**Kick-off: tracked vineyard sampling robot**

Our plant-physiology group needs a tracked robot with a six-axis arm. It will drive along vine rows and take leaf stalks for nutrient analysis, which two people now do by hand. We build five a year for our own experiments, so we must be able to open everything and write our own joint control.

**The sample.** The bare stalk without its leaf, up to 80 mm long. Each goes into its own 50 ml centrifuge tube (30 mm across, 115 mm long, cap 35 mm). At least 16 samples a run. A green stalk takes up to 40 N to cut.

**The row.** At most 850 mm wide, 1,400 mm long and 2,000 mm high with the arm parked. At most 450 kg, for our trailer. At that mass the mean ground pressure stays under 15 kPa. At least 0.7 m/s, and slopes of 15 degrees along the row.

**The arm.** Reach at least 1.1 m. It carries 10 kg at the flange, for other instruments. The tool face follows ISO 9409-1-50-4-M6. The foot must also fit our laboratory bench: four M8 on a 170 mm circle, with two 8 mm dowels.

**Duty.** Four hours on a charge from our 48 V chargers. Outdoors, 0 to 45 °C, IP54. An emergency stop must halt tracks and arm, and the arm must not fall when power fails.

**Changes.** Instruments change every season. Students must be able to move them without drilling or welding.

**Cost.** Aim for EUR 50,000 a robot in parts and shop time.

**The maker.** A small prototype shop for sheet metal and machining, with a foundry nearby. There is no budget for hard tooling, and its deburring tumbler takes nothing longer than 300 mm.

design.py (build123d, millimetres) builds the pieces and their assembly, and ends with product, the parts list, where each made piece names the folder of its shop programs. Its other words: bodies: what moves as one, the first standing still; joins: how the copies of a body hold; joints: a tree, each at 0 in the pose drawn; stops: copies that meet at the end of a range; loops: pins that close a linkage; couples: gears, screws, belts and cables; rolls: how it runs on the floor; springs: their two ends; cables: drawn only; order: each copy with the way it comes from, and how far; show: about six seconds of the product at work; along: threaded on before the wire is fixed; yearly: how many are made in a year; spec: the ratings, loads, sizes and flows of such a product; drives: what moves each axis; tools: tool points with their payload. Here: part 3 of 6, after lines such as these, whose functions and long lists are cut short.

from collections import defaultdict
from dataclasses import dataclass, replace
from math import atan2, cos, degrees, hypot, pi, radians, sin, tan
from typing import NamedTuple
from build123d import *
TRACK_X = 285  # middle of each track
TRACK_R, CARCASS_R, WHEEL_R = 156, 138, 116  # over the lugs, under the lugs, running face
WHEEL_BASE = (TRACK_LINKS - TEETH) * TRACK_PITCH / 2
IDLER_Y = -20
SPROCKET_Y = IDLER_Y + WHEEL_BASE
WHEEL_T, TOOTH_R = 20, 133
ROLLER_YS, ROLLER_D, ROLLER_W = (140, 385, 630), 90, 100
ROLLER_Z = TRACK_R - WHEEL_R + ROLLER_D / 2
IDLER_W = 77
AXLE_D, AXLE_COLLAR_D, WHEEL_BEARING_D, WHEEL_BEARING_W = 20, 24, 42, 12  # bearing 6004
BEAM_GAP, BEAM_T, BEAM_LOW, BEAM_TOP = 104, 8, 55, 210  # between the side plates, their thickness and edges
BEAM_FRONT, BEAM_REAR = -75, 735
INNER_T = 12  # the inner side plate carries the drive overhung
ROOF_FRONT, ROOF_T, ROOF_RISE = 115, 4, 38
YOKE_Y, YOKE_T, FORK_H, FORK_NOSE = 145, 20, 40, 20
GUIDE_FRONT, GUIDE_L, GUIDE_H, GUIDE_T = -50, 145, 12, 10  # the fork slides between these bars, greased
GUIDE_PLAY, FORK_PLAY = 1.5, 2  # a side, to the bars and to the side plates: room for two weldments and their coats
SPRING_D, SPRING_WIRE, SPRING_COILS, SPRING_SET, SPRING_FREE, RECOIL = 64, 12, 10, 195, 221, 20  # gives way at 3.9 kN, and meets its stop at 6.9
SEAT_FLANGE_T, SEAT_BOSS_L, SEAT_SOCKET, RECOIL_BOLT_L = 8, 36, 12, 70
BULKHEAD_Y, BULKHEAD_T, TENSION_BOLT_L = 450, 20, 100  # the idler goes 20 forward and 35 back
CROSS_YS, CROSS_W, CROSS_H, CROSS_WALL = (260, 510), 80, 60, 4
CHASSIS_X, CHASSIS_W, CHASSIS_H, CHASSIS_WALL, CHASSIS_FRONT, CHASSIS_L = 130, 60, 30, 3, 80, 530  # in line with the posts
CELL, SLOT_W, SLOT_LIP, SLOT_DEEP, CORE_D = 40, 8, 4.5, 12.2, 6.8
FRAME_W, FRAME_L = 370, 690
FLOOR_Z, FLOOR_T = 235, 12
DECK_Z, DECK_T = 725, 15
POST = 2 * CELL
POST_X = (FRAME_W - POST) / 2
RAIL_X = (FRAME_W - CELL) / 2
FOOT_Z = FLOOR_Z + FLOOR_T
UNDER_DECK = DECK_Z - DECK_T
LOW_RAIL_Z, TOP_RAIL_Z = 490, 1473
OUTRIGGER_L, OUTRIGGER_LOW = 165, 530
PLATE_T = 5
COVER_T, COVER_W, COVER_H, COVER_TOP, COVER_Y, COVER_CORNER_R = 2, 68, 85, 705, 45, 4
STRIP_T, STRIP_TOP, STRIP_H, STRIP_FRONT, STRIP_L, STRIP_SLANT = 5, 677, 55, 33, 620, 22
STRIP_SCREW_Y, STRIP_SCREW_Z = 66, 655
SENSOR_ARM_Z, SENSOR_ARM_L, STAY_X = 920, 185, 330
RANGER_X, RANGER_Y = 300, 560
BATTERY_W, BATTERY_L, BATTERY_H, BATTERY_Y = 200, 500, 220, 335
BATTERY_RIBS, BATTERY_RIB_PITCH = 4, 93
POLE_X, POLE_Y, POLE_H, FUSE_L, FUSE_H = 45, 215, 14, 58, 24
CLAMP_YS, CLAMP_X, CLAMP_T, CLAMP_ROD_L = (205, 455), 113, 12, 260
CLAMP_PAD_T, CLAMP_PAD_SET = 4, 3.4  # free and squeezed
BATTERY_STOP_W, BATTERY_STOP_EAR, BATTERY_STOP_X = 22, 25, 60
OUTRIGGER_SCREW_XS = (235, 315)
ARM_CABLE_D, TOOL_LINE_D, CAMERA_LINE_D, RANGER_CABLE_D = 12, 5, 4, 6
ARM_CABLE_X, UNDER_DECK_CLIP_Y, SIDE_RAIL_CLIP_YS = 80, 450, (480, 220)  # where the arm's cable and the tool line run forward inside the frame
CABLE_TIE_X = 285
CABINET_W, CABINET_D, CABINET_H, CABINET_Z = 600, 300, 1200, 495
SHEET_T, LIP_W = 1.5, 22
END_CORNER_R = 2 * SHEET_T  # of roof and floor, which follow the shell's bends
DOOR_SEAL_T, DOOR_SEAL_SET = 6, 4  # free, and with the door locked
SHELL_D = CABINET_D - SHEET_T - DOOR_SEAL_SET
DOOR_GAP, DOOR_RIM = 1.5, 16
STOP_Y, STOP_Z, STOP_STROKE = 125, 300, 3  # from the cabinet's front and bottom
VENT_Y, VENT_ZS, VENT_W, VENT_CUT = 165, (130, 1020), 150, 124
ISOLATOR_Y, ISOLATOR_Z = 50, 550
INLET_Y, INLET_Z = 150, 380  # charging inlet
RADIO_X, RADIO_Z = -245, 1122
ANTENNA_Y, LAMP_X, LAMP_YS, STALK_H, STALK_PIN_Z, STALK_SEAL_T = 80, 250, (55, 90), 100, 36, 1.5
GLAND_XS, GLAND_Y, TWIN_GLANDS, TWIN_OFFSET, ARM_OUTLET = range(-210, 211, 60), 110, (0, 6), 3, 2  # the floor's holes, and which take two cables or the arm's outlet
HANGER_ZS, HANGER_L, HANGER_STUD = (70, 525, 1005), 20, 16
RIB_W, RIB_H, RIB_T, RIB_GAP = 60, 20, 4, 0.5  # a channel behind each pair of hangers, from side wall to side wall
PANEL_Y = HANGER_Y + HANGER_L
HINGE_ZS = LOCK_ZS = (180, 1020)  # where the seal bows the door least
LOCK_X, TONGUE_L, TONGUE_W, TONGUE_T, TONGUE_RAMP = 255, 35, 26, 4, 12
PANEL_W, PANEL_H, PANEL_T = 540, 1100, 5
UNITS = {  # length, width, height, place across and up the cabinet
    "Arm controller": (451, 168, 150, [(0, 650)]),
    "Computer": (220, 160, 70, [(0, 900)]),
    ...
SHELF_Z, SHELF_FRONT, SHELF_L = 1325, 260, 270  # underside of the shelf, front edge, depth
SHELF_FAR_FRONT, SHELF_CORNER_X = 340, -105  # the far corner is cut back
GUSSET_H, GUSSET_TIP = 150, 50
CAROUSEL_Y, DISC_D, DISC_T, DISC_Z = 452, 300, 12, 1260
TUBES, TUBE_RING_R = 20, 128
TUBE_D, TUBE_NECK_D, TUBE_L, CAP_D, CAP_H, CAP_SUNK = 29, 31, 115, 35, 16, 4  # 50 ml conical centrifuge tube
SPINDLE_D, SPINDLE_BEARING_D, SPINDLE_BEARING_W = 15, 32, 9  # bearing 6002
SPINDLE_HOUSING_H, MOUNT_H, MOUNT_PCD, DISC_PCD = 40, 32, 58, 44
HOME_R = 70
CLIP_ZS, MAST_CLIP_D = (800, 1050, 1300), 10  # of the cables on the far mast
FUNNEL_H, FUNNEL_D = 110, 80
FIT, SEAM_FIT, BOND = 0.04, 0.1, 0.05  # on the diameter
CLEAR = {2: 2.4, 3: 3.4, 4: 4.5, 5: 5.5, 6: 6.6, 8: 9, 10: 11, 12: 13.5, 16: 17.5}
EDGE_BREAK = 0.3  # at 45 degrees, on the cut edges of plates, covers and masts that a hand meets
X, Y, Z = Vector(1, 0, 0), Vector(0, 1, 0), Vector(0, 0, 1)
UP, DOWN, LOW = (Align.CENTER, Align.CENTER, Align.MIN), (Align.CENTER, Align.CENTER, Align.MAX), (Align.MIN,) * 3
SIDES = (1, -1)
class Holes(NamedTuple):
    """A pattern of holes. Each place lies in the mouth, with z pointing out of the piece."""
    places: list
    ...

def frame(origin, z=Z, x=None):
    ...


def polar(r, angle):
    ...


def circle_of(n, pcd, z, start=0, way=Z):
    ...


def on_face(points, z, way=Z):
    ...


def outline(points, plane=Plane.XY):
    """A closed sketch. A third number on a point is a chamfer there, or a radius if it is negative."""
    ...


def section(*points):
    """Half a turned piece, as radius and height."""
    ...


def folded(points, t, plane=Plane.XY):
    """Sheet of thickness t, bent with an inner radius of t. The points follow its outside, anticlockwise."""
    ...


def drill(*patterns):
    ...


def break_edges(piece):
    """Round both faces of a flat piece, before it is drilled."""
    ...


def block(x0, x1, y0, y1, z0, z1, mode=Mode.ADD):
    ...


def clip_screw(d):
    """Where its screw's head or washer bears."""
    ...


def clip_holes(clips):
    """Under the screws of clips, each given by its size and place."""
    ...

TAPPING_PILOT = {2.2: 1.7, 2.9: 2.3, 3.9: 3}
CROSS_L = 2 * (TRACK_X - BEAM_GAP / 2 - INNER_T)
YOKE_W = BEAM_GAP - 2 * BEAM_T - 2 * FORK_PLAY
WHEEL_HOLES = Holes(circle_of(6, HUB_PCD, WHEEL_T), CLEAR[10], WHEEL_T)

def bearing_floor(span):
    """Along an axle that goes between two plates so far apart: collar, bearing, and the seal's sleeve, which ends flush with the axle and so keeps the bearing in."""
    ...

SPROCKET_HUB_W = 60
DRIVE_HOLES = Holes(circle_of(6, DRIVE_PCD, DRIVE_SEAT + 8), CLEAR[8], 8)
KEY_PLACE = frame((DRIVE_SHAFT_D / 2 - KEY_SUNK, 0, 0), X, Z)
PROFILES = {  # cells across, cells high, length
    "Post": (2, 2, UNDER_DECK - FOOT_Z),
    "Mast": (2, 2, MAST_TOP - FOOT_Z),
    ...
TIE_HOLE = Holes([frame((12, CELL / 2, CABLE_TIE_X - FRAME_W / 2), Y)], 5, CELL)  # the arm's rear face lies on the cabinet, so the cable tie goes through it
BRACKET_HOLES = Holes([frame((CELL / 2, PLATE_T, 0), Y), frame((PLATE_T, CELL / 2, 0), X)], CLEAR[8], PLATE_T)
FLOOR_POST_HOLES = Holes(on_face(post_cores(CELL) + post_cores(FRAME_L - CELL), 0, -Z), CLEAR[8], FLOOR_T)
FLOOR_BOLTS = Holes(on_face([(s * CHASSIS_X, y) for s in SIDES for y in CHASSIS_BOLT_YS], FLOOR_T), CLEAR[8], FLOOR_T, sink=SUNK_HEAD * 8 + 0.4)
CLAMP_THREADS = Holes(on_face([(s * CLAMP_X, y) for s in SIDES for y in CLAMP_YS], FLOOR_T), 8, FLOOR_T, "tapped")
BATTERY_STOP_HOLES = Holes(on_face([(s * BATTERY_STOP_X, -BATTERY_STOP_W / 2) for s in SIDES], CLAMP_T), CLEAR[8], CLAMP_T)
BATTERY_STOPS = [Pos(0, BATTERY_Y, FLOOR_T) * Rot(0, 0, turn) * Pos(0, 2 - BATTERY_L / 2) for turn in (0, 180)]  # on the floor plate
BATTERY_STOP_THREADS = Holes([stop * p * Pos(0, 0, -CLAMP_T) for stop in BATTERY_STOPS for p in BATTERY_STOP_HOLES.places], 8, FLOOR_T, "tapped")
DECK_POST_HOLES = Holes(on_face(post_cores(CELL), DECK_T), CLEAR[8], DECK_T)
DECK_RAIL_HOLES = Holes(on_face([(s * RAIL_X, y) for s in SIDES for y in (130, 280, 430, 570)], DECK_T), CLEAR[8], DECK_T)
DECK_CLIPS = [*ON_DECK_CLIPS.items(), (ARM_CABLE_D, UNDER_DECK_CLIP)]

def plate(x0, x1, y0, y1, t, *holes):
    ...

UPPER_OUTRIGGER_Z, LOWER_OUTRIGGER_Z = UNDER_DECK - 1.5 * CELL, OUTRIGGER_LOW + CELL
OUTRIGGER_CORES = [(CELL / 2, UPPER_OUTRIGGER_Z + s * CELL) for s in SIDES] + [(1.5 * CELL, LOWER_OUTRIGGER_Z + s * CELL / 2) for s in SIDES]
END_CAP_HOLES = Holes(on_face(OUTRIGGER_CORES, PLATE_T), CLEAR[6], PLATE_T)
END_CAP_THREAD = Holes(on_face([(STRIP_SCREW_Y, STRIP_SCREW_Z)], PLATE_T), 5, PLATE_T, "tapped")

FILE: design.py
def make_outrigger_cap():
    low = UNDER_DECK - 3 * CELL
    with BuildPart() as cap:
        extrude(outline([(0, low, -3), (CELL, low - 20, -3), (CELL, OUTRIGGER_LOW, -3), (POST, OUTRIGGER_LOW, -3), (POST, COVER_TOP - 12, -3), (CELL, COVER_TOP - 12, -3), (CELL, UNDER_DECK, -3), (0, UNDER_DECK, -3)]), PLATE_T)
        drill(END_CAP_HOLES, END_CAP_THREAD)
    return cap.part


COVER_X = FRAME_W / 2 + OUTRIGGER_L + PLATE_T + COVER_T
STRIP_SCREWS = [(y, STRIP_SCREW_Z) for y in (STRIP_SCREW_Y, FRAME_L - STRIP_SCREW_Y)]
RANGER_SCREWS = [(0, s * 24) for s in SIDES]


def make_side_cover():
    """Its outer corner is the origin, and it runs along y."""
    with BuildPart() as cover:
        extrude(folded([(0, -COVER_H), (0, 0), (-COVER_W, 0)], COVER_T, Plane.XZ.offset(-COVER_Y)), -(FRAME_L - 2 * COVER_Y))
        fillet([edge for edge in cover.edges() if abs(edge.length - COVER_T) < 0.01], COVER_CORNER_R)
        chamfer([edge for edge in cover.edges() if COVER_T + 0.01 < edge.length < FRAME_L - 2 * COVER_Y - 1], EDGE_BREAK)  # all round, but not along the bend
        drill(Holes([frame((0, y, z - COVER_TOP), X) for y, z in STRIP_SCREWS], CLEAR[5], COVER_T))
    return cover.part


def make_side_strip():
    rear = STRIP_FRONT + STRIP_L
    with BuildPart() as strip:
        extrude(outline([(STRIP_FRONT + STRIP_SLANT, STRIP_TOP - STRIP_H, -2), (rear - STRIP_SLANT, STRIP_TOP - STRIP_H, -2), (rear, STRIP_TOP, -2), (STRIP_FRONT, STRIP_TOP, -2)]), STRIP_T)
        with BuildSketch():
            with Locations(*STRIP_SCREWS):
                SlotOverall(10, CLEAR[5])  # room for the plastic to grow
        extrude(amount=STRIP_T, mode=Mode.SUBTRACT)
    return strip.part


RANGER_THREADS = Holes(on_face(RANGER_SCREWS, 0, -Z), 4, 8)


def make_canopy_range_sensor():
    with BuildPart() as sensor:
        block(-14, 14, -38, 38, 0, 44)
        fillet(sensor.edges().filter_by(Axis.Z), 3)
        with Locations(*[frame((14, y, 24), X) for _, y in RANGER_SCREWS]):
            Cylinder(9, 3, align=UP)
        drill(RANGER_THREADS)
    return sensor.part


RANGER_BOLTS = [(x, FRAME_L - CELL / 2 - RANGER_Y) for x in (-42, 2)]  # into slot nuts on top of the rear outrigger


def make_range_sensor_bracket():
    """The middle of the sensor is its origin."""
    return plate(-54, 18, -42, 125, PLATE_T, Holes(on_face(RANGER_SCREWS, PLATE_T), CLEAR[4], PLATE_T), Holes(on_face(RANGER_BOLTS, PLATE_T), CLEAR[8], PLATE_T))


def make_sensor_arm_cap():
    return plate(-CELL / 2, CELL / 2, -CELL / 2, CELL / 2, PLATE_T, Holes([Pos(0, 0, PLATE_T)], CLEAR[6], PLATE_T))


def make_cable_tie():
    """Round the sensor arm and the cable that lies on it."""
    half, r, rear = CELL / 2, RANGER_CABLE_D / 2, TIE_HOLE.places[0].position.X - 1
    loop = lambda t: outline([(-half - t, half + t, -3 - t), (-half - t, -half - t, -3 - t), (rear + t, -half - t, -0.5 - t), (rear + t, half + t), (r + t, half + t),
                              (r + t, half + 2 * r + t, 0.1 - r - t), (-r - t, half + 2 * r + t, 0.1 - r - t), (-r - t, half + t)])
    with BuildPart() as tie:
        extrude(loop(1.2), 1.8, both=True)
        block(rear - 2, rear + 4, half, half + 4.5, -3, 3)
        extrude(loop(0), 3, both=True, mode=Mode.SUBTRACT)
    return tie.part


POLE_THREAD = Holes([Pos(-POLE_X, POLE_Y, BATTERY_H + POLE_H)], 8, 12)


def make_battery():
    with BuildPart() as battery:
        with BuildSketch():
            RectangleRounded(BATTERY_W - 4, BATTERY_L - 4, 8)
        extrude(amount=BATTERY_H - 28)
        with BuildSketch(Plane.XY.offset(BATTERY_H - 28)):
            RectangleRounded(BATTERY_W, BATTERY_L, 10)
        extrude(amount=28)
        chamfer(battery.edges().group_by(Axis.Z)[-1], 4)
        with GridLocations(BATTERY_W - 4, BATTERY_RIB_PITCH, 2, BATTERY_RIBS):
            Box(3, 8, BATTERY_H - 28, align=UP)
        with Locations(*[(s * POLE_X, POLE_Y, BATTERY_H) for s in SIDES]):
            Cylinder(11, POLE_H, align=UP)  # terminals under their caps
        drill(POLE_THREAD)
    return battery.part


def make_main_fuse():
    """In its covered holder, screwed straight on to the plus pole."""
    with BuildPart() as holder:
        block(-13, 13, -13, FUSE_L - 13, 0, FUSE_H)
        fillet(holder.edges().filter_by(Axis.Z), 4)
        drill(Holes([Pos(0, 0, FUSE_H)], 8.4, FUSE_H), Holes([Pos(0, 0, FUSE_H)], 16, FUSE_H - 6))
    return holder.part


def make_battery_stop():
    """It takes one end of the battery and both its corners; the battery's end face is y = 0."""
    ear, inside = FRAME_W / 2 - POST - 0.5, BATTERY_W / 2 - 1.5
    half = [(ear, -BATTERY_STOP_W, -3), (ear, BATTERY_STOP_EAR, -2), (inside, BATTERY_STOP_EAR, -2), (inside, -0.5, -4)]
    with BuildPart() as stop:
        extrude(outline(half + [(-x, *rest) for x, *rest in half[::-1]]), CLAMP_T)
        drill(BATTERY_STOP_HOLES)
    return stop.part


def make_clamp_pad():
    with BuildPart() as pad:
        Box(BATTERY_W - 10, 30, CLAMP_PAD_T, align=DOWN)
    return pad.part


def make_battery_clamp():
    return plate(-CLAMP_X - 14, CLAMP_X + 14, -15, 15, CLAMP_T, Holes(on_face([(s * CLAMP_X, 0) for s in SIDES], CLAMP_T), CLEAR[8] + 1, CLAMP_T))


# ================================================================ Carousel

GUSSET_LOW = SHELF_Z - CELL
SHELF_FRONTS = {1: SHELF_FRONT, -1: SHELF_FAR_FRONT}
SHELF_SCREWS = [(s * RAIL_X, y) for s in SIDES for y in (SHELF_FRONTS[s] + 40, SHELF_FRONT + SHELF_L - 30)] + [(s * 85, SHELF_FRONT + CELL / 2) for s in SIDES]
FUNNEL_Y = CAROUSEL_Y - TUBE_RING_R
FUNNEL_SCREWS = [(s * (FUNNEL_D / 2 + 6), 0) for s in SIDES]
FUNNEL_SPOUT_D, COUPLING_D = 24, 26
SHELF_THREADS = [Holes(on_face([(x, FUNNEL_Y) for x, _ in FUNNEL_SCREWS], PLATE_T), 4, PLATE_T, "tapped"), Holes(on_face([(HOME_R, CAROUSEL_Y)], PLATE_T), 12, PLATE_T, "tapped", pitch=1)]


def gusset_screws(front):
    on_arm = [(y, SHELF_Z - CELL / 2) for y in (280, 360, 440, 525) if y > front]
    return on_arm + [(FRAME_L - y, GUSSET_LOW + z) for y, z in ((60, 20), (20, 20), (20, 62), (20, 122), (60, 122))]


def gusset(front):
    tip, top = GUSSET_LOW + GUSSET_TIP, GUSSET_LOW + GUSSET_H
    with BuildPart() as piece:
        extrude(outline([(front, GUSSET_LOW, -3), (FRAME_L - 1, GUSSET_LOW, -3), (FRAME_L - 1, top, -3), (596, top, -10), (front + CELL, tip, -10), (front, tip, -3)]), PLATE_T)
        break_edges(piece)
        drill(Holes(on_face(gusset_screws(front), PLATE_T), CLEAR[6], PLATE_T))
    return piece.part


def make_gusset():
    return gusset(SHELF_FRONT)


def make_short_gusset():
    return gusset(SHELF_FAR_FRONT)

def make_shelf():
    half, rear = FRAME_W / 2 - 1, SHELF_FRONT + SHELF_L
    with BuildPart() as shelf:
        extrude(outline([(SHELF_CORNER_X, SHELF_FRONT, -3), (half, SHELF_FRONT, -3), (half, rear, -3), (-half, rear, -3), (-half, SHELF_FAR_FRONT, -3)]), PLATE_T)
        break_edges(shelf)
        drill(*SHELF_THREADS, Holes(on_face(SHELF_SCREWS, PLATE_T), CLEAR[6], PLATE_T), Holes(on_face([(0, FUNNEL_Y)], PLATE_T), FUNNEL_SPOUT_D + 1, PLATE_T),
              Holes(on_face([(0, CAROUSEL_Y)], PLATE_T), COUPLING_D + 3, PLATE_T), Holes([Pos(0, CAROUSEL_Y) * p for p in circle_of(4, MOUNT_PCD, PLATE_T, 45)], CLEAR[5], PLATE_T))
    return shelf.part


def make_funnel():
    spout, low = FUNNEL_SPOUT_D / 2, DISC_Z + DISC_T + 5 - SHELF_Z - PLATE_T
    with BuildPart() as funnel:
        revolve(section((spout - 2, low), (spout, low), (spout, 0), (28, 0), (28, 26), (22, 28), (FUNNEL_D / 2, FUNNEL_H - 25), (FUNNEL_D / 2, FUNNEL_H), (FUNNEL_D / 2 - 2.5, FUNNEL_H), (FUNNEL_D / 2 - 2.5, FUNNEL_H - 25), (spout - 2, 4)), Axis.Z)
        with BuildSketch():
            SlotCenterToCenter(2 * FUNNEL_SCREWS[0][0], 14)
            Circle(20, mode=Mode.SUBTRACT)
        extrude(amount=6)
        drill(Holes(on_face(FUNNEL_SCREWS, 6), CLEAR[4], 6))
    return funnel.part


SPINDLE_HOUSING_THREADS = Holes(circle_of(4, MOUNT_PCD, 0, 45), 5, 8, "tapped")
SPINDLE_LOW = DISC_Z + DISC_T - SHELF_Z  # the spindle's pieces have z = 0 on the shelf's underside
SPINDLE_TOP, MOTOR_FACE = 14, PLATE_T + MOUNT_H + 6
SPINDLE_THREADS = Holes(circle_of(4, DISC_PCD, SPINDLE_LOW, 0, -Z), 5, 8, "tapped")
COUPLING_L, COUPLING_SCREW_ZS = 34, (9, 28)
COUPLING_THREADS = [Holes([frame((COUPLING_D / 2, 0, z), X)], 4, depth, "tapped") for z, depth in zip(COUPLING_SCREW_ZS, (6, 10))]
SPINDLE_FLAT, SPINDLE_FLAT_L, MOTOR_FLAT = SPINDLE_D / 2 - 1, 10, 3
MOUNT_HOLES = [Holes(circle_of(4, MOUNT_PCD, PLATE_T + 5, 45), CLEAR[5], 5), Holes(circle_of(4, 28, MOTOR_FACE - 4, 45, -Z), CLEAR[3], 4),
               Holes([frame((22.2, 0, COUPLING_SCREW_ZS[1]), X)], 8, 5)]
GEAR_MOTOR_THREADS = Holes(circle_of(4, 28, 0, 45, -Z), 3, 7)


def make_spindle_housing():
    """The upper bearing, which carries the carousel, is pressed in; the lower one slides in on the spindle."""
    tight, easy, h, w = SPINDLE_BEARING_D / 2 - 0.01, SPINDLE_BEARING_D / 2 + 0.01, SPINDLE_HOUSING_H, SPINDLE_BEARING_W
    with BuildPart() as piece:
        revolve(section((tight, 0, 0.5), (35, 0, 0.5), (35, -8, 0.5), (21, -8), (21, -h, 0.5), (easy, -h, 0.5), (easy, w - h), (13.5, w - h), (13.5, -w), (tight, -w)), Axis.Z)
        drill(SPINDLE_HOUSING_THREADS)
    return piece.part


def make_spindle():
    r = SPINDLE_D / 2 + 0.005
    with BuildPart() as shaft:
        revolve(section((0, SPINDLE_LOW - 6), (8, SPINDLE_LOW - 6, 0.5), (8, SPINDLE_LOW), (28, SPINDLE_LOW, 0.5), (28, SPINDLE_LOW + 8, 0.5), (9.5, SPINDLE_LOW + 8), (9.5, -SPINDLE_HOUSING_H), (r, -SPINDLE_HOUSING_H), (r, SPINDLE_TOP, 0.5), (0, SPINDLE_TOP)), Axis.Z)
        block(SPINDLE_FLAT, 10, -10, 10, SPINDLE_TOP - SPINDLE_FLAT_L, SPINDLE_TOP, Mode.SUBTRACT)
        drill(SPINDLE_THREADS)
    return shaft.part


def make_coupling():
    bore = (SPINDLE_D + BOND) / 2
    with BuildPart() as piece:
        revolve(section((bore, 0, 0.4), (9.5, 0), (9.5, 1), (COUPLING_D / 2, 1, 0.5), (COUPLING_D / 2, COUPLING_L, 0.5), (4.02, COUPLING_L, 0.4), (4.02, SPINDLE_TOP + 2), (bore, SPINDLE_TOP + 2)), Axis.Z)
        drill(*COUPLING_THREADS)
    return piece.part


def make_motor_mount():
    with BuildPart() as mount:
        revolve(section((18, PLATE_T), (35, PLATE_T, 0.5), (35, PLATE_T + 5, 0.5), (22, PLATE_T + 5), (22, MOTOR_FACE, 0.5), (11.03, MOTOR_FACE, 0.3), (11.03, MOTOR_FACE - 4), (18, MOTOR_FACE - 4)), Axis.Z)
        drill(*MOUNT_HOLES)
    return mount.part


def make_carousel_motor():
    with BuildPart() as motor:
        revolve(section((4.1, -2.5), (11, -2.5), (11, 0), (18, 0), (18, 39.5), (17.8, 39.5), (17.8, 96.5), (16.5, 96.5), (16.5, 110.5, 1), (0, 110.5), (0, 10), (4.1, 10)), Axis.Z)
        drill(GEAR_MOTOR_THREADS)
    return motor.part


def make_carousel_motor_shaft():
    with BuildPart() as shaft:
        revolve(section((0, -20), (4, -20, 0.5), (4, 9.8), (0, 9.8)), Axis.Z)
        block(MOTOR_FLAT, 5, -5, 5, -20, -5, Mode.SUBTRACT)
    return shaft.part


def make_home_sensor():
    with BuildPart() as sensor:
        revolve(section((0, -52), (6, -52, 0.5), (6, 18, 1), (0, 18)), Axis.Z)
    return sensor.part


TUBE_PLACES = circle_of(TUBES, 2 * TUBE_RING_R, 0, -90)
DISC_HOLES = Holes(circle_of(4, DISC_PCD, DISC_T), CLEAR[5], DISC_T)
DISC_TARGET = Holes(on_face([(HOME_R, 0)], DISC_T), 6, DISC_T, "tapped")
DISC_MOUTH_D, DISC_PILOT_D, CAP_SEAT_D = 26, 16.1, CAP_D + 0.2
CAP_PILOTS = Holes(circle_of(TUBES, 2 * TUBE_RING_R * cos(pi / TUBES), 0, 180 / TUBES - 90, -Z), TAPPING_PILOT[3.9], DISC_T)  # a screw's head clamps the rims of two caps


def make_carousel_disc():
    with BuildPart() as disc:
        Cylinder(DISC_D / 2, DISC_T, align=UP)
        Hole(DISC_PILOT_D / 2)
        with Locations(*TUBE_PLACES):
            Hole(DISC_MOUTH_D / 2)
            Cylinder(CAP_SEAT_D / 2, CAP_SUNK, align=UP, mode=Mode.SUBTRACT)
        drill(DISC_HOLES, DISC_TARGET, CAP_PILOTS)
    return disc.part


def make_tube_cap():
    with BuildPart() as cap:
        revolve(section((DISC_MOUTH_D / 2, 0), (CAP_D / 2, 0, 0.6), (CAP_D / 2, -CAP_H), (TUBE_NECK_D / 2, -CAP_H), (TUBE_NECK_D / 2, -2), (DISC_MOUTH_D / 2, -2)), Axis.Z)
    return cap.part


def make_sample_tube():
    r = TUBE_D / 2
    with BuildPart() as tube:
        revolve(section((r - 1, 0), (TUBE_NECK_D / 2, 0), (TUBE_NECK_D / 2, 2 - CAP_H), (r, 1 - CAP_H), (r - 0.7, 17 - TUBE_L), (2.5, -TUBE_L), (0, -TUBE_L), (0, 1.2 - TUBE_L), (2, 1.2 - TUBE_L), (r - 1.7, 17.4 - TUBE_L)), Axis.Z)
    return tube.part


# ================================================================ Cabinet; its origin is the middle of the lower front edge

HALF = CABINET_W / 2
STOP_PLACE = frame((HALF, STOP_Y, STOP_Z), X, Y)
VENT_PLACES = [frame((s * HALF, VENT_Y, z), s * X, Y) for s, z in zip(SIDES, VENT_ZS)]
ISOLATOR_PLACE = frame((-HALF, ISOLATOR_Y, ISOLATOR_Z), -X, Y)
INLET_PLACE = frame((-HALF, INLET_Y, INLET_Z), -X, Y)
RADIO_PLACE = frame((RADIO_X, 0, RADIO_Z), -Y, X)
HANGER_PLACES = [frame((s * RAIL_X, SHEET_T, z), Y) for s in SIDES for z in HANGER_ZS]
VENT_THREADS = Holes(on_face([(a * 68, b * 68) for a in SIDES for b in SIDES], 0, -Z), 4, 8)
ISOLATOR_THREADS = Holes(on_face([(0, s * 34) for s in SIDES], 0, -Z), 4, 8)
RADIO_THREADS = Holes(on_face([(s * 28, 40) for s in SIDES], 0, -Z), 4, 8)
RADIO_ENTRY, RADIO_ENTRY_D, RADIO_ENTRY_L = Pos(0, 55), 12, 8
DOOR_HALF, DOOR_MID = HALF + DOOR_GAP + SHEET_T, CABINET_H / 2
HINGE_X, HINGE_Y = -DOOR_HALF - 8, CABINET_D - DOOR_RIM - 2
HINGE_SHELL_HOLES = Holes([frame((-HALF - 3 - HINGE_X, -26, z), -X) for z in (-22, -8)], CLEAR[4], 3)
HINGE_DOOR_HOLES = Holes([frame((46, CABINET_D + 3 - HINGE_Y, z), Y) for z in (8, 22)], CLEAR[4], 3)
HINGE_PLACES = [Pos(HINGE_X, HINGE_Y, z) for z in HINGE_ZS]
DOOR_SWING, CLINCH_D = 120, 5.4
DOOR_PLACE = frame((0, CABINET_D, DOOR_MID), -Y, X)
ROOF_PLACE = frame((0, 0, CABINET_H), -Z, -X)


def through_sheet(places, d):
    return Holes([p * Pos(0, 0, SHEET_T) for p in places], d, 3 * SHEET_T)


def make_cabinet_shell():
    screws = [v * p for v in VENT_PLACES for p in VENT_THREADS.places] + [ISOLATOR_PLACE * p for p in ISOLATOR_THREADS.places] + [RADIO_PLACE * p for p in RADIO_THREADS.places]
    with BuildPart() as shell:
        extrude(folded([(LIP_W - HALF, SHELL_D), (-HALF, SHELL_D), (-HALF, 0), (HALF, 0), (HALF, SHELL_D), (HALF - LIP_W, SHELL_D)], SHEET_T, Plane.XY.offset(SHEET_T)), CABINET_H - 2 * SHEET_T)
        with Locations(*VENT_PLACES):
            Box(VENT_CUT + 1, VENT_CUT + 1, 4 * SHEET_T, mode=Mode.SUBTRACT)
        drill(through_sheet([STOP_PLACE, INLET_PLACE], 22.3), through_sheet(screws, CLEAR[4]), through_sheet(HANGER_PLACES, CLEAR[8]), through_sheet([ISOLATOR_PLACE], 30), through_sheet([RADIO_PLACE * RADIO_ENTRY], RADIO_ENTRY_D + 1),
              through_sheet([h * p * Pos(0, 0, -3) for h in HINGE_PLACES for p in HINGE_SHELL_HOLES.places], CLINCH_D))
    return shell.part


def make_cabinet_rib():
    """The standoffs clamp it, with the sheet under it, to the masts. Its web lies on z = 0 and stops short of the shell's bends; its flanges run on to the side walls."""
    half, reach, web = RIB_W / 2, HALF - SHEET_T - RIB_GAP, HALF - 3 * SHEET_T
    with BuildPart() as rib:
        extrude(folded([(-half, RIB_H), (-half, 0), (half, 0), (half, RIB_H)], RIB_T, Plane.YZ), reach, both=True)
        with Locations(*[(s * (web + RIB_T / 2), 0, 0) for s in SIDES]):
            Box(RIB_T, RIB_W, 2 * RIB_T + 1, align=UP, mode=Mode.SUBTRACT)
        drill(Holes(on_face([(s * RAIL_X, 0) for s in SIDES], RIB_T), CLEAR[8], RIB_T))
    return rib.part


def cabinet_end(*holes):
    """Its outer face is z = 0; the lip at the door rises from it. The weld closes the reliefs at the lip's ends."""
    lip, r = HALF - LIP_W - 0.5, END_CORNER_R
    with BuildPart() as end:
        extrude(outline([(-HALF, 0, -r), (HALF, 0, -r), (HALF, SHELL_D, -r), (lip + 2, SHELL_D), (lip + 2, SHELL_D - 7), (-lip - 2, SHELL_D - 7), (-lip - 2, SHELL_D), (-HALF, SHELL_D, -r)]), SHEET_T)
        extrude(folded([(SHELL_D - 8, 0), (SHELL_D, 0), (SHELL_D, LIP_W)], SHEET_T, Plane.YZ), lip, both=True)
        drill(*holes)
    return end.part


ROOF_GLAND = (0, ANTENNA_Y + 42)
ROOF_HOLES = [Holes(on_face([p], SHEET_T), d, SHEET_T) for p, d in (((0, ANTENNA_Y), CLEAR[6]), (ROOF_GLAND, 20.4), *[((-LAMP_X, y), 12.3) for y in LAMP_YS])]
GLAND_HOLES = Holes(on_face([(x, GLAND_Y) for x in GLAND_XS], SHEET_T), 20.4, SHEET_T)


def make_cabinet_roof():
    return cabinet_end(*ROOF_HOLES)


def make_cabinet_floor():
    return cabinet_end(GLAND_HOLES)


DOOR_LOCK_HOLES = Holes(on_face([(LOCK_X, z - DOOR_MID) for z in LOCK_ZS], SHEET_T), 22.3, SHEET_T)
DOOR_CLINCH_HOLES = through_sheet([DOOR_PLACE.inverse() * h * p * Pos(0, 0, -3) for h in HINGE_PLACES for p in HINGE_DOOR_HOLES.places], CLINCH_D)


def make_cabinet_door():
    """Its outer face is z = 0, and y is up"""
    high = DOOR_MID + DOOR_GAP + SHEET_T
    tray = lambda half: [(-half, DOOR_RIM), (-half, 0), (half, 0), (half, DOOR_RIM)]
    with BuildPart() as door:
        extrude(folded(tray(DOOR_HALF), SHEET_T, Plane.XZ), high - 4 * SHEET_T, both=True)
        extrude(folded(tray(high), SHEET_T, Plane.YZ), DOOR_HALF - 4 * SHEET_T, both=True)
        drill(DOOR_LOCK_HOLES, DOOR_CLINCH_HOLES)
    return door.part


def make_door_gasket():
    with BuildPart() as gasket:
        with BuildSketch():
            RectangleRounded(CABINET_W - 14, CABINET_H - 14, 13)
            RectangleRounded(CABINET_W - 34, CABINET_H - 34, 3, mode=Mode.SUBTRACT)
        extrude(amount=DOOR_SEAL_T)
    return gasket.part


def stop_lug(start, z):
    return outline([polar(3.4, start), *[polar(6, start + DOOR_SWING * k / 6) for k in range(7)], *[polar(3.4, start + DOOR_SWING * k / 6) for k in range(6, 0, -1)]], Plane.XY.offset(z))


def make_hinge_cabinet_leaf():
    wall = -HALF - HINGE_X
    with BuildPart() as leaf:
        revolve(section((0, -30), (6, -30), (6, -2.5), (3, -2.5), (3, 26), (0, 26)), Axis.Z)
        extrude(outline([(0, -5.5), (wall - 3, -12), (wall - 3, -34), (wall, -34), (wall, -3), (3, 0)], Plane.XY.offset(-30)), 27.5)
        extrude(stop_lug(-DOOR_SWING, -2.5), 4.8)
        drill(HINGE_SHELL_HOLES)
    return leaf.part


def make_hinge_door_leaf():
    rim, face = -DOOR_HALF - HINGE_X, CABINET_D - HINGE_Y
    with BuildPart() as leaf:
        revolve(section((3.05, 2.5), (6, 2.5), (6, 30), (0, 30), (0, 26), (3.05, 26)), Axis.Z)
        extrude(outline([(3.5, 3), (rim - 0.3, 3), (rim - 0.3, face), (54, face), (54, face + 3), (3.5, face + 3, -3)], Plane.XY.offset(2.5)), 27.5)
        extrude(stop_lug(0, -2.3), 4.8)
        drill(HINGE_DOOR_HOLES)
    return leaf.part


def make_lock_barrel():
    with BuildPart() as barrel:
        revolve(section((7, -6.5), (11, -6.5), (11, 0), (14, 0), (14, 4, 1.5), (7, 4)), Axis.Z)
    return barrel.part


TONGUE_Z = SHELL_D - SHEET_T - CABINET_D
SPINDLE_END_THREAD = Holes([frame((0, 0, TONGUE_Z - TONGUE_T + 0.2), -Z)], 5, 9)


def make_lock_spindle():
    with BuildPart() as spindle:
        revolve(section((0, TONGUE_Z), (6.9, TONGUE_Z), (6.9, 1), (0, 1)), Axis.Z)
        block(-3.5, 3.5, -3.5, 3.5, 1, 4)
        block(-4, 4, -4, 4, TONGUE_Z - TONGUE_T + 0.2, TONGUE_Z)
        drill(SPINDLE_END_THREAD)
    return spindle.part


def make_lock_tongue():
    r, nose = TONGUE_W / 2, TONGUE_L - TONGUE_W / 2
    ramp = lambda s: [(s * 2, TONGUE_Z), (s * (r + 0.2), TONGUE_Z), (s * (r + 0.2), TONGUE_Z - (r - 1.8) * tan(radians(TONGUE_RAMP)))]
    with BuildPart() as tongue:
        with BuildSketch(Plane.XY.offset(TONGUE_Z - TONGUE_T)):
            with Locations((nose / 2, 0)):
                SlotCenterToCenter(nose, TONGUE_W)
            Rectangle(8.1, 8.1, mode=Mode.SUBTRACT)
        extrude(amount=TONGUE_T)
        for s in SIDES:  # ramps along both sides and round the nose draw the door in
            extrude(outline(ramp(s), Plane.YZ.offset(12)), nose - 12, mode=Mode.SUBTRACT)
        revolve(outline(ramp(-1), Plane.YZ.offset(nose)), Axis((nose, 0, 0), Z), 180, mode=Mode.SUBTRACT)
    return tongue.part


def unit_holes(name):
    length, width, _, _ = UNITS[name]
    rows = (0,) if width < 150 else (20 - width / 2, width / 2 - 20)
    return Holes(on_face([(s * (length / 2 + 7), y) for s in SIDES for y in rows], 3), CLEAR[5], 3)


def control_unit(name):
    """A bought unit with its mounting flanges and, if it gets warm, its fins"""
    length, width, high, _ = UNITS[name]
    with BuildPart() as unit:
        Box(length + 28, width, 3, align=UP)
        Box(length, width, high, align=UP)
        if length >= 150:
            with Locations((0, 0, high)):
                with GridLocations(14, 0, int(length / 14) - 1, 1):
                    Box(8, width, 16, mode=Mode.SUBTRACT)
        drill(unit_holes(name))
    return unit.part


PANEL_PLACE = frame((0, PANEL_Y, 0), Y, -X)
PANEL_THREADS = Holes([Pos(-x, z, PANEL_T - 3) * p for name in UNITS for x, z in UNITS[name][3] for p in unit_holes(name).places], 5, PANEL_T, "tapped")
PANEL_HOLES = Holes(on_face([(s * RAIL_X, z) for s in SIDES for z in HANGER_ZS], PANEL_T), CLEAR[8] + 1, PANEL_T)


def make_mounting_plate():
    return plate(-PANEL_W / 2, PANEL_W / 2, (CABINET_H - PANEL_H) / 2, (CABINET_H + PANEL_H) / 2, PANEL_T, PANEL_THREADS, PANEL_HOLES)


def vent(depth):
    with BuildPart() as unit:
        Box(VENT_W, VENT_W, 10, align=UP)
        chamfer(unit.edges().group_by(Axis.Z)[-1], 4)
        Box(VENT_CUT, VENT_CUT, depth, align=DOWN)
        with Locations((0, 0, 10)):
            with GridLocations(0, 13, 1, 9):
                Box(116, 7, 12, mode=Mode.SUBTRACT)  # louvres
        with Locations((0, 0, 5)):
            Cylinder(57, depth + 5, align=DOWN, mode=Mode.SUBTRACT)
        drill(VENT_THREADS)
    return unit.part


def make_filter_fan():
    return vent(55)


def make_outlet_filter():
    return vent(18)


def make_emergency_stop_base():
    with BuildPart() as base:
        revolve(section((0, -12), (11, -12), (11, 0), (33, 0), (33, 26, -3), (14.1, 26), (14.1, 16), (0, 16)), Axis.Z)
    return base.part


def make_emergency_stop_button():
    with BuildPart() as button:
        revolve(section((0, 26 - 2 * STOP_STROKE), (14, 26 - 2 * STOP_STROKE), (14, 29), (31, 29), (31, 38, -5), (14, 41), (0, 41)), Axis.Z)
    return button.part


def make_stop_contact_block():
    with BuildPart() as contacts:
        Box(32, 40, 44, align=DOWN)
        drill(Holes([Location()], 22, 12))
    return contacts.part


def make_battery_isolator():
    with BuildPart() as switch:
        Box(70, 90, 32, align=UP)
        fillet(switch.edges().filter_by(Axis.Z), 6)
        with Locations((0, 0, 32)):
            Cylinder(24, 4, align=UP)
            Box(12, 52, 16, align=UP)
        Cylinder(14, 14, align=DOWN)
        drill(ISOLATOR_THREADS)
    return switch.part


def make_charging_inlet():
    with BuildPart() as inlet:  # with its cap on
        revolve(section((0, -22), (11, -22), (11, 0), (16, 0), (16, 18, -3), (0, 18)), Axis.Z)
    return inlet.part


def make_radio():
    """Access point with its rod antenna folded over."""
    with BuildPart() as radio:
        Box(96, 150, 26, align=UP)
        fillet(radio.edges().filter_by(Axis.Y).group_by(Axis.Z)[-1], 6)
        with Locations(frame((28, 75, 13), Y)):
            Cylinder(7, 38, align=UP)
        with Locations(frame((39, 113, 13), -X)):
            Cylinder(8.5, 190, align=UP)
        with Locations(RADIO_ENTRY):
            Cylinder(RADIO_ENTRY_D / 2, RADIO_ENTRY_L, align=DOWN)  # its cable's gland, through the wall
        drill(RADIO_THREADS)
    return radio.part


STALK_THREADS = Holes([frame((0, 0, 0), -Z), Pos(0, 0, STALK_H)], 6, 12, "blind")
STALK_PIN = Holes([frame((-5.5, 0, STALK_PIN_Z), -X)], 5, 11, "reamed")  # the pin by which it is held while it is screwed down


def make_antenna_stalk():
    with BuildPart() as stalk:
        revolve(section((0, 0), (11, 0), (11, 12, 1), (5.5, 20), (5.5, STALK_H, 0.5), (0, STALK_H)), Axis.Z)
        drill(STALK_THREADS, STALK_PIN)
    return stalk.part


def make_stalk_backing_plate():
    return plate(-25, 25, -25, 25, PLATE_T, Holes([Pos(0, 0, PLATE_T)], CLEAR[6], PLATE_T))  # spreads a knock over the thin roof


def make_satellite_antenna():
    with BuildPart() as antenna:
        revolve(section((0, -9), (3, -9), (3, 0), (24, 0), (24, 14, -7), (0, 14)), Axis.Z)
    return antenna.part


def make_signal_lamp():
    with BuildPart() as lamp:
        revolve(section((0, -30), (6, -30), (6, 0), (7.5, 0), (7.5, 14, -3), (0, 14)), Axis.Z)
    return lamp.part


# ================================================================ Where each copy stands, what carries it, and the order of assembly

PLACES, BODIES = defaultdict(list), defaultdict(list, chassis=[])
GROUPS, JOINS, JOINTS, COUPLES, LOOPS, SPRINGS, DRIVES, STOPS = [], [], [], [], [], [], [], []
LOCKED = ("Cap screw", "Button screw", "Countersunk screw", "Hexagon bolt", "Set screw", "Rod")  # the tracks shake: these get thread lock, or a nylon patch where it would crack the ASA


def up(place):
    return Plane(place).z_dir


def lifted(places, by):
    return [p * Pos(0, 0, by) for p in places]


def flipped(place):
    return place * Rot(180, 0, 0)


def join(how, first, *others):
    JOINS.extend([first, other, how] for other in others)


def hinge(name, on, moves, place, **more):
    JOINTS.append({"name": name, "type": "hinge", "on": on, "moves": moves, "at": place.position, "axis": up(place), **more})


def slide(name, on, moves, place, **more):
    hinge(name, on, moves, place, type="slide", **more)


def drive(joint, by, rated, peak, speed, **more):
    DRIVES.append({"joint": joint, "by": by, "rated": rated, "peak": peak, "speed": speed, **more})


class Bench:
    """What is put together as one lot. Its copies ride on its body, unless another is named."""

    def __init__(self, name, body="chassis"):
        self.name, self.body, self.steps = name, body, []

    def stand(self, name, place, body=None):
        name += ", thread lock" if name.startswith(LOCKED) and "," not in name else ""
        PLACES[name].append(place)
        BODIES[body or self.body].append(f"{name}-{len(PLACES[name])}")
        return BODIES[body or self.body][-1]

    def step(self, copies, way=None, travel=150, **more):
        self.steps.append({"put": copies, **({"from": way, "travel": travel} if way else {}), **more})

    def put(self, name, place, way=None, travel=150, body=None, **more):
        copy = self.stand(name, place, body)
        self.step([copy], way, travel, **more)
        return copy

    def fit(self, name, places, travel=70, body=None, through=None):
        """Screws, nuts and the like: each comes down its own axis, after it is brought in through an opening."""
        copies, lots = [self.stand(name, p, body) for p in places], defaultdict(list)
        for copy, place in zip(copies, places):
            lots[tuple(round(v, 4) for v in up(place))].append(copy)
        for way, lot in lots.items():
            if through:
                self.step(lot, path=[Vector(way) * travel, *through])
            else:
                self.step(lot, way, travel)
        return copies

    def take(self, other, way=None, travel=300, **more):
        GROUPS.append({"group": other.name, "steps": other.steps})
        self.step([f"@{other.name}"], way, travel, **more)

    def bearing(self, size, place, way, inner, outer):
        rings = self.stand(f"Bearing {size} inner ring", place, inner), self.stand(f"Bearing {size} outer ring", place, outer)
        self.step(list(rings), way, 80)
        return rings


robot = Bench("robot")

# ---- Undercarriage

SIDE_NAMES = {1: "left", -1: "right"}  # as the robot drives


def upright(x):
    """Where a flat piece stands that runs along the robot."""
    return frame((x, 0, 0), X, Y)


def wheel_place(s, y, z=TRACK_R):
    return frame((s * TRACK_X, y, z), s * X, Y)


def on_axle(bench, wheel, axle_name, place, width, span, carrier):
    shaft = bench.put(axle_name, place, up(place), body=carrier)
    for end in (place, flipped(place)):
        inner, outer = bench.bearing(6004, end * Pos(0, 0, bearing_floor(span)), up(end), carrier, bench.body)
        join("press", shaft, inner, bench.put("Seal sleeve", end * Pos(0, 0, bearing_floor(span) + WHEEL_BEARING_W), up(end), body=carrier))
        join("press", wheel, outer, bench.put("Wheel seal", end * Pos(0, 0, width / 2), up(end)))
    hinge(bench.body, carrier, bench.body, frame(place.position, X))


def bolt_axle(place):
    seats = lifted([place], BEAM_GAP / 2 + BEAM_T) + lifted([flipped(place)], BEAM_GAP / 2 + INNER_T)
    robot.fit("Washer M12", seats, 40)
    robot.fit("Hexagon bolt M12x30", lifted(seats, 2.5), 50)


def bolt_to_hub(bench, name, place):
    wheel = bench.put(name, place * Pos(0, 0, -WHEEL_T / 2), up(place))
    bench.fit("Hexagon bolt M10x30", [place * Pos(0, 0, -WHEEL_T / 2) * p for p in WHEEL_HOLES.places])
    return wheel


def side_plate_with_guides(name, s, outward, t):
    side, face = Bench(f"{SIDE_NAMES[s]} {name.lower()}"), s * (TRACK_X + outward * BEAM_GAP / 2)
    plate_copy = side.put(name, upright(face + (s * outward - 1) * t / 2))
    for e in SIDES:
        place = frame((face - (s * outward + 1) * GUIDE_T / 2, GUIDE_FRONT, TRACK_R + e * ((FORK_H + GUIDE_H) / 2 + GUIDE_PLAY)), X, Y)
        join("weld", plate_copy, side.put("Fork guide", place, -s * outward * X))
    robot.take(side, s * X, 150)
    return plate_copy


def weld_undercarriage():
    """MIG, in a jig whose gauges hold the side plates apart. The axles go in with 0.4 to spare, which their bolts draw up."""
    rail_z = FLOOR_Z - CHASSIS_H / 2
    rails = [robot.stand("Chassis rail", frame((s * CHASSIS_X, CHASSIS_FRONT + CHASSIS_L, rail_z), -Y, X)) for s in SIDES]
    tubes = [robot.stand("Cross tube", frame((-CROSS_L / 2, y, rail_z - (CHASSIS_H + CROSS_H) / 2), X, Y)) for y in CROSS_YS]
    robot.step(tubes[:1])
    robot.step(rails, Z)
    robot.step(tubes[1:], -Z)
    for tube in tubes:
        join("weld", tube, *rails)
    for s in SIDES:
        inner = side_plate_with_guides("Inner side plate", s, -1, INNER_T)
        bulkhead = robot.put("Bulkhead", frame((s * TRACK_X, BULKHEAD_Y, TRACK_R), Y, X), s * X)
        outer = side_plate_with_guides("Outer side plate", s, 1, BEAM_T)
        roof = robot.put("Beam roof", frame((s * TRACK_X, BEAM_REAR, BEAM_TOP), -Y, X), Z)
        join("weld", inner, *tubes, bulkhead, roof)
        join("weld", outer, bulkhead, roof)
        join("weld", roof, robot.put("Track skid", frame((s * TRACK_X - WHEEL_T / 2, IDLER_Y + WHEEL_BASE / 2, BEAM_TOP + ROOF_RISE), X, Y), Z))


def sprung_idler(s):
    """The spring is shut in, already pressed, between yoke and seat; the tension bolt moves the whole pack. A stone in the track drives the fork back."""
    side, x = SIDE_NAMES[s], s * TRACK_X
    along = lambda y, way: frame((x, y, TRACK_R), way, X)
    fork, seat_y = Bench(f"{side} fork", f"{side} fork"), YOKE_Y + YOKE_T + SPRING_SET
    yoke = fork.put("Fork yoke", along(YOKE_Y, Y))
    arms = [frame((x + e * YOKE_W / 2, IDLER_Y, TRACK_R), e * X, Y) for e in SIDES]
    join("weld", yoke, *fork.fit("Fork arm", arms))
    spring = fork.put("Recoil spring", along(seat_y, -Y), Y, body="chassis")
    seat = fork.put("Spring seat", along(seat_y, -Y), Y, 200, "chassis")
    bolt = fork.put(f"Hexagon bolt M16x{RECOIL_BOLT_L}", along(YOKE_Y, -Y), -Y, 200, "chassis")
    place, idler = wheel_place(s, IDLER_Y), Bench(f"{side} idler", f"{side} idler")
    hub = idler.put("Idler hub", place)
    disc = bolt_to_hub(idler, "Idler disc", place)
    on_axle(idler, hub, "Idler axle", place, IDLER_W, YOKE_W, fork.body)
    fork.take(idler, -Y)
    fork.fit("Countersunk screw M10x25", lifted(arms, BEAM_T - 0.2))
    robot.fit(f"Hexagon bolt M16x{TENSION_BOLT_L}, nylon patch", [along(seat_y + SEAT_FLANGE_T + SEAT_BOSS_L - SEAT_SOCKET + TENSION_BOLT_L, Y)], 400)
    robot.take(fork, -Y, 500)
    slide(f"{side} recoil", "chassis", fork.body, along(YOKE_Y, Y), range=[0, RECOIL])
    STOPS.extend({"joint": f"{side} recoil", "at": at, "between": [yoke, stop]} for at, stop in ((0, bolt), (RECOIL, seat)))
    SPRINGS.append({"copy": spring, "from": ["chassis", (x, seat_y, TRACK_R)], "to": [fork.body, (x, YOKE_Y + YOKE_T, TRACK_R)]})
    return {idler.body: disc}


def running_gear(s):
    side, x = SIDE_NAMES[s], s * TRACK_X
    riders = {}
    for k, y in enumerate(ROLLER_YS, 1):
        place, roller = wheel_place(s, y, ROLLER_Z), Bench(f"{side} roller {k}", f"{side} roller {k}")
        riders[roller.body] = roller.put("Roller", place)
        on_axle(roller, riders[roller.body], "Roller axle", place, ROLLER_W, BEAM_GAP, "chassis")
        robot.take(roller, -Z, 120)
        bolt_axle(place)
    riders |= sprung_idler(s)

    place, sprocket = wheel_place(s, SPROCKET_Y), Bench(f"{side} sprocket", f"{side} sprocket")
    motor = [robot.stand("Track drive", place), robot.stand("Track drive shaft", place, sprocket.body)]
    robot.step(motor, s * X, 350)
    robot.fit("Cap screw M8x20", [place * p for p in DRIVE_HOLES.places])
    robot.put("Parallel key", place * KEY_PLACE, Y, body=sprocket.body)
    sprocket.put("Sprocket hub", place)
    teeth = bolt_to_hub(sprocket, "Sprocket", place)
    robot.take(sprocket, s * X)
    robot.fit("Hub washer", lifted([place], SPROCKET_HUB_W / 2), body=sprocket.body)
    robot.fit("Lock washer", lifted([place], SPROCKET_HUB_W / 2 + 4), body=sprocket.body)
    robot.fit("Hexagon bolt M12x30", lifted([place], SPROCKET_HUB_W / 2 + 6), body=sprocket.body)
    track = robot.put("Rubber track", frame((x, IDLER_Y + WHEEL_BASE / 2, TRACK_R), X, Y), in_place="wound")  # endless: it is levered on with the idler drawn back
    hinge(f"{side} track", "chassis", sprocket.body, frame(place.position, X))
    COUPLES.extend({"follows": body, "drive": f"{side} track", "between": [wheel, teeth], "belt": track} for body, wheel in riders.items())
    drive(f"{side} track", motor, 140, 350, 360, brake=True)


weld_undercarriage()
for s in SIDES:
    running_gear(s)

# ---- Frame

CABINET = Pos(0, FRAME_L, CABINET_Z)
INSIDE_X, RAIL_Z, SLOT_Z = FRAME_W / 2 - POST, UNDER_DECK - CELL, UNDER_DECK - 1.5 * CELL
REAR_RAIL_Y, OUTRIGGER_X = FRAME_L - CELL / 2, FRAME_W / 2 + OUTRIGGER_L


def bracket_place(corner, along_rail, along_post):
    return frame(corner, along_rail.cross(along_post), along_rail)


BRACKETS = [bracket_place((s * INSIDE_X, y, z), -s * X, way) for s in SIDES
            for y, z, way in ((CELL, SLOT_Z, Y), (FRAME_L - CELL, SLOT_Z, -Y), (REAR_RAIL_Y, TOP_RAIL_Z + CELL, Z))]
BRACKETS += [bracket_place((s * POST_X, y, z), way, -s * X) for s in SIDES for y, way in ((POST, Y), (FRAME_L - POST, -Y)) for z in (SLOT_Z, LOW_RAIL_Z + CELL / 2)]
BRACKET_SEATS = [b * p for b in BRACKETS for p in BRACKET_HOLES.places]
OUTRIGGER_ENDS = [(s, y, way) for s in SIDES for y, way in ((0, 1), (FRAME_L, -1))]
OUTRIGGER_SEATS = [frame((s * (OUTRIGGER_X + PLATE_T), y + way * across, z), s * X) for s, y, way in OUTRIGGER_ENDS for across, z in OUTRIGGER_CORES]
GUSSET_SEATS = [frame((s * (FRAME_W / 2 + PLATE_T), y, z), s * X) for s in SIDES for y, z in gusset_screws(SHELF_FRONTS[s])]
SHELF_SEATS = on_face(SHELF_SCREWS, SHELF_Z + PLATE_T)
DECK = Pos(0, 0, UNDER_DECK)
SENSOR_ARM = frame((FRAME_W / 2, REAR_RAIL_Y, SENSOR_ARM_Z), X, Y)
MAST_CLIPS = [frame((-INSIDE_X, FRAME_L - POST + CELL / 2 - clip_screw(MAST_CLIP_D).position.X, z), X, Y) for z in CLIP_ZS]
FRONT_RAIL_CLIP = frame((ARM_CABLE_X, CELL / 2, RAIL_Z - CELL), -Z, -X)
SIDE_RAIL_CLIPS = [frame((RAIL_X - CELL / 2, y, LOW_RAIL_Z + CELL / 2 + clip_screw(TOOL_LINE_D).position.X), -X, -Z) for y in SIDE_RAIL_CLIP_YS]
SLOT_CLIPS = [(MAST_CLIP_D, place) for place in MAST_CLIPS] + [(TOOL_LINE_D, place) for place in SIDE_RAIL_CLIPS] + [(ARM_CABLE_D, FRONT_RAIL_CLIP)]
STAY_FOOT, STAY_HEAD = Pos(STAY_X, REAR_RAIL_Y, UNDER_DECK), frame((STAY_X, REAR_RAIL_Y, SENSOR_ARM_Z - CELL / 2), -Z, X)
OUTRIGGER_TOPS = on_face([(s * x, CELL / 2) for s in SIDES for x in OUTRIGGER_SCREW_XS], UNDER_DECK)  # fixings for instruments
RANGER_SEATS = on_face([(RANGER_X + x, RANGER_Y + y) for x, y in RANGER_BOLTS], UNDER_DECK)
SLOT_FIXINGS = {  # on the profiles' faces
    8: lifted(BRACKET_SEATS, -PLATE_T) + lifted([DECK * p for p in DECK_RAIL_HOLES.places], -DECK_T) + lifted([CABINET * p for p in HANGER_PLACES], -SHEET_T) + [STAY_FOOT] + OUTRIGGER_TOPS + RANGER_SEATS,
    6: lifted(OUTRIGGER_SEATS, -PLATE_T - OUTRIGGER_L) + lifted(GUSSET_SEATS + SHELF_SEATS, -PLATE_T) + [SENSOR_ARM],
    4: clip_holes(SLOT_CLIPS),
}

def slotted(bench, name, place, way, travel=300):
    """A profile, with the nuts that are slid into its slots beforehand."""
    nx, ny, length = PROFILES[name]
    bar, nuts = Bench(f"{name.lower()} {len(PLACES[name]) + 1}"), []
    copy = bar.put(name, place)
    for m, fixings in SLOT_FIXINGS.items():
        for fixing in lifted(fixings, -SLOT_LIP):
            x, y, z = (place.inverse() * fixing).position
            if abs(x) < nx * CELL / 2 and abs(y) < ny * CELL / 2 and 0 < z < length:
                nuts.append(bar.stand(f"Slot nut M{m}", frame(fixing.position, up(fixing), up(place))))
    if nuts:
        bar.step(nuts, up(place), length + 20)
        bench.take(bar, way, travel)
    else:
        bench.step([copy], way, travel)


def build_frame():
    cage, floor = Bench("frame"), Pos(0, 0, FLOOR_Z)
    cage.put("Floor plate", floor)
    for s in SIDES:
        slotted(cage, "Post", Pos(s * POST_X, CELL, FOOT_Z), Z)
        slotted(cage, "Mast", Pos(s * POST_X, FRAME_L - CELL, FOOT_Z), Z)
    cage.fit("Cap screw M8x30", [floor * p for p in FLOOR_POST_HOLES.places])
    for y, z, way in ((CELL / 2, RAIL_Z, -Y), (REAR_RAIL_Y, RAIL_Z, Y), (REAR_RAIL_Y, TOP_RAIL_Z, Y)):
        slotted(cage, "Cross rail", frame((-INSIDE_X, y, z), X, Y), way)
    for s in SIDES:
        for z in (RAIL_Z, LOW_RAIL_Z):
            slotted(cage, "Side rail", frame((s * RAIL_X, FRAME_L - POST, z), -Y, X), s * X)
    for place in BRACKETS:
        cage.put("Corner bracket", place, (Plane(place).x_dir + Plane(place).y_dir).normalized(), 60)
    cage.fit("Button screw M8x16", BRACKET_SEATS, 40)
    robot.take(cage, Z)
    bolts = [floor * p for p in FLOOR_BOLTS.places]
    robot.fit("Countersunk screw M8x30", lifted(bolts, -0.2))
    under = [flipped(p) for p in lifted(bolts, -FLOOR_T - CHASSIS_WALL)]
    robot.fit("Washer M8", under)
    robot.fit("Nylon-insert nut M8", lifted(under, 1.6))

    battery = Pos(0, BATTERY_Y, FOOT_Z)
    robot.put("Battery stop", floor * BATTERY_STOPS[1], -Y, 700)
    robot.put("Battery", battery, -Y, 700)
    robot.put("Battery stop", floor * BATTERY_STOPS[0], -Y)
    robot.fit("Button screw M8x25", lifted([floor * p for p in BATTERY_STOP_THREADS.places], CLAMP_T))
    robot.fit(f"Rod M8x{CLAMP_ROD_L}", lifted([floor * p for p in CLAMP_THREADS.places], CLAMP_ROD_L - FLOOR_T), 500)
    for k, y in enumerate(CLAMP_YS, 1):
        clamp, place = Bench(f"battery clamp {k}"), Pos(0, y, FOOT_Z + BATTERY_H + CLAMP_PAD_SET)
        join("glue", clamp.put("Battery clamp", place), clamp.put("Clamp pad", place, -Z))
        robot.take(clamp, Z)
    robot.fit("Nylon-insert nut M8", lifted([floor * p for p in CLAMP_THREADS.places], BATTERY_H + CLAMP_PAD_SET + CLAMP_T), 300)
    robot.fit("Main fuse", [battery * p for p in POLE_THREAD.places])
    robot.fit("Button screw M8x16", lifted([battery * p for p in POLE_THREAD.places], 6))
    robot.put("Deck plate", DECK, Z)
    robot.fit("Button screw M8x30", [DECK * p for p in DECK_POST_HOLES.places])
    robot.fit("Button screw M8x25", [DECK * p for p in DECK_RAIL_HOLES.places])


def build_outriggers():
    for s, y, way in OUTRIGGER_ENDS:
        slotted(robot, "Upper outrigger", frame((s * FRAME_W / 2, y + way * CELL / 2, UPPER_OUTRIGGER_Z), s * X, Y), s * X)
        slotted(robot, "Lower outrigger", frame((s * FRAME_W / 2, y + way * 1.5 * CELL, LOWER_OUTRIGGER_Z), s * X, Y), s * X)
        robot.put("Outrigger cap", frame((s * (OUTRIGGER_X + PLATE_T / 2) - way * PLATE_T / 2, y, 0), way * X, way * Y), s * X)
    robot.fit("Rod M6x190", lifted(OUTRIGGER_SEATS, 9), 200)
    robot.fit("Nylon-insert nut M6", OUTRIGGER_SEATS)
    on_washers(robot, "Button screw M8x12", OUTRIGGER_TOPS)
    robot.put("Side cover", Pos(COVER_X, 0, COVER_TOP), X)
    robot.put("Side strip", upright(COVER_X), X)
    robot.fit("Button screw M5x12, nylon patch", [upright(COVER_X) * p for p in on_face(STRIP_SCREWS, STRIP_T)])
    sensor, ranger = Bench("range sensor"), Pos(RANGER_X, RANGER_Y, UNDER_DECK + PLATE_T)
    sensor.put("Range sensor bracket", Pos(RANGER_X, RANGER_Y, UNDER_DECK))
    sensor.put("Canopy range sensor", ranger, Z)
    sensor.fit("Button screw M4x12", lifted([ranger * p for p in RANGER_THREADS.places], PLATE_T))
    robot.take(sensor, Z)
    robot.fit("Button screw M8x16", lifted(RANGER_SEATS, PLATE_T))
    robot.fit("Rod M8x210", [flipped(STAY_HEAD) * Pos(0, 0, 10)])
    robot.put("Nut M8", STAY_FOOT, Z, 220)
    robot.put("Nut M8", STAY_HEAD, Z)
    robot.put("Slot nut M8", STAY_HEAD * Pos(0, 0, -SLOT_LIP), Z)
    slotted(robot, "Sensor arm", SENSOR_ARM, X)
    robot.fit("Sensor arm cap", lifted([SENSOR_ARM], SENSOR_ARM_L))
    robot.fit("Rod M6x210", lifted([SENSOR_ARM], SENSOR_ARM_L + PLATE_T + 9), 220)
    robot.fit("Nylon-insert nut M6", lifted([SENSOR_ARM], SENSOR_ARM_L + PLATE_T))
    join("tie", "Sensor arm-1", robot.put("Cable tie", SENSOR_ARM * Pos(0, 0, CABLE_TIE_X - FRAME_W / 2), in_place="tied"))


def on_washers(bench, screw, seats, travel=70, body=None, through=None):
    size = screw.split()[2].split("x")[0]
    bench.fit(f"Washer {size}", seats, travel, body, through)
    bench.fit(screw, lifted(seats, {"M4": 0.8, "M5": 1, "M8": 1.6}[size]), travel, body, through)


def fit_cable_clips():
    """Those between the posts and the masts come in through the frame's open front."""
    clips = SLOT_CLIPS + [(d, DECK * place) for d, place in DECK_CLIPS]
    within = lambda place: POST < place.position.Y < FRAME_L - POST and place.position.Z < DECK_Z - DECK_T / 2
    for inside, way_in in ((False, {"travel": 30}), (True, {"travel": 125, "through": [-Y * FRAME_L]})):
        lot = [(d, place) for d, place in clips if within(place) == inside]
        for d, place in lot:
            robot.fit(f"Cable clip {d}", [place], **way_in)
        on_washers(robot, "Button screw M4x12", [place * clip_screw(d) for d, place in lot], **way_in)
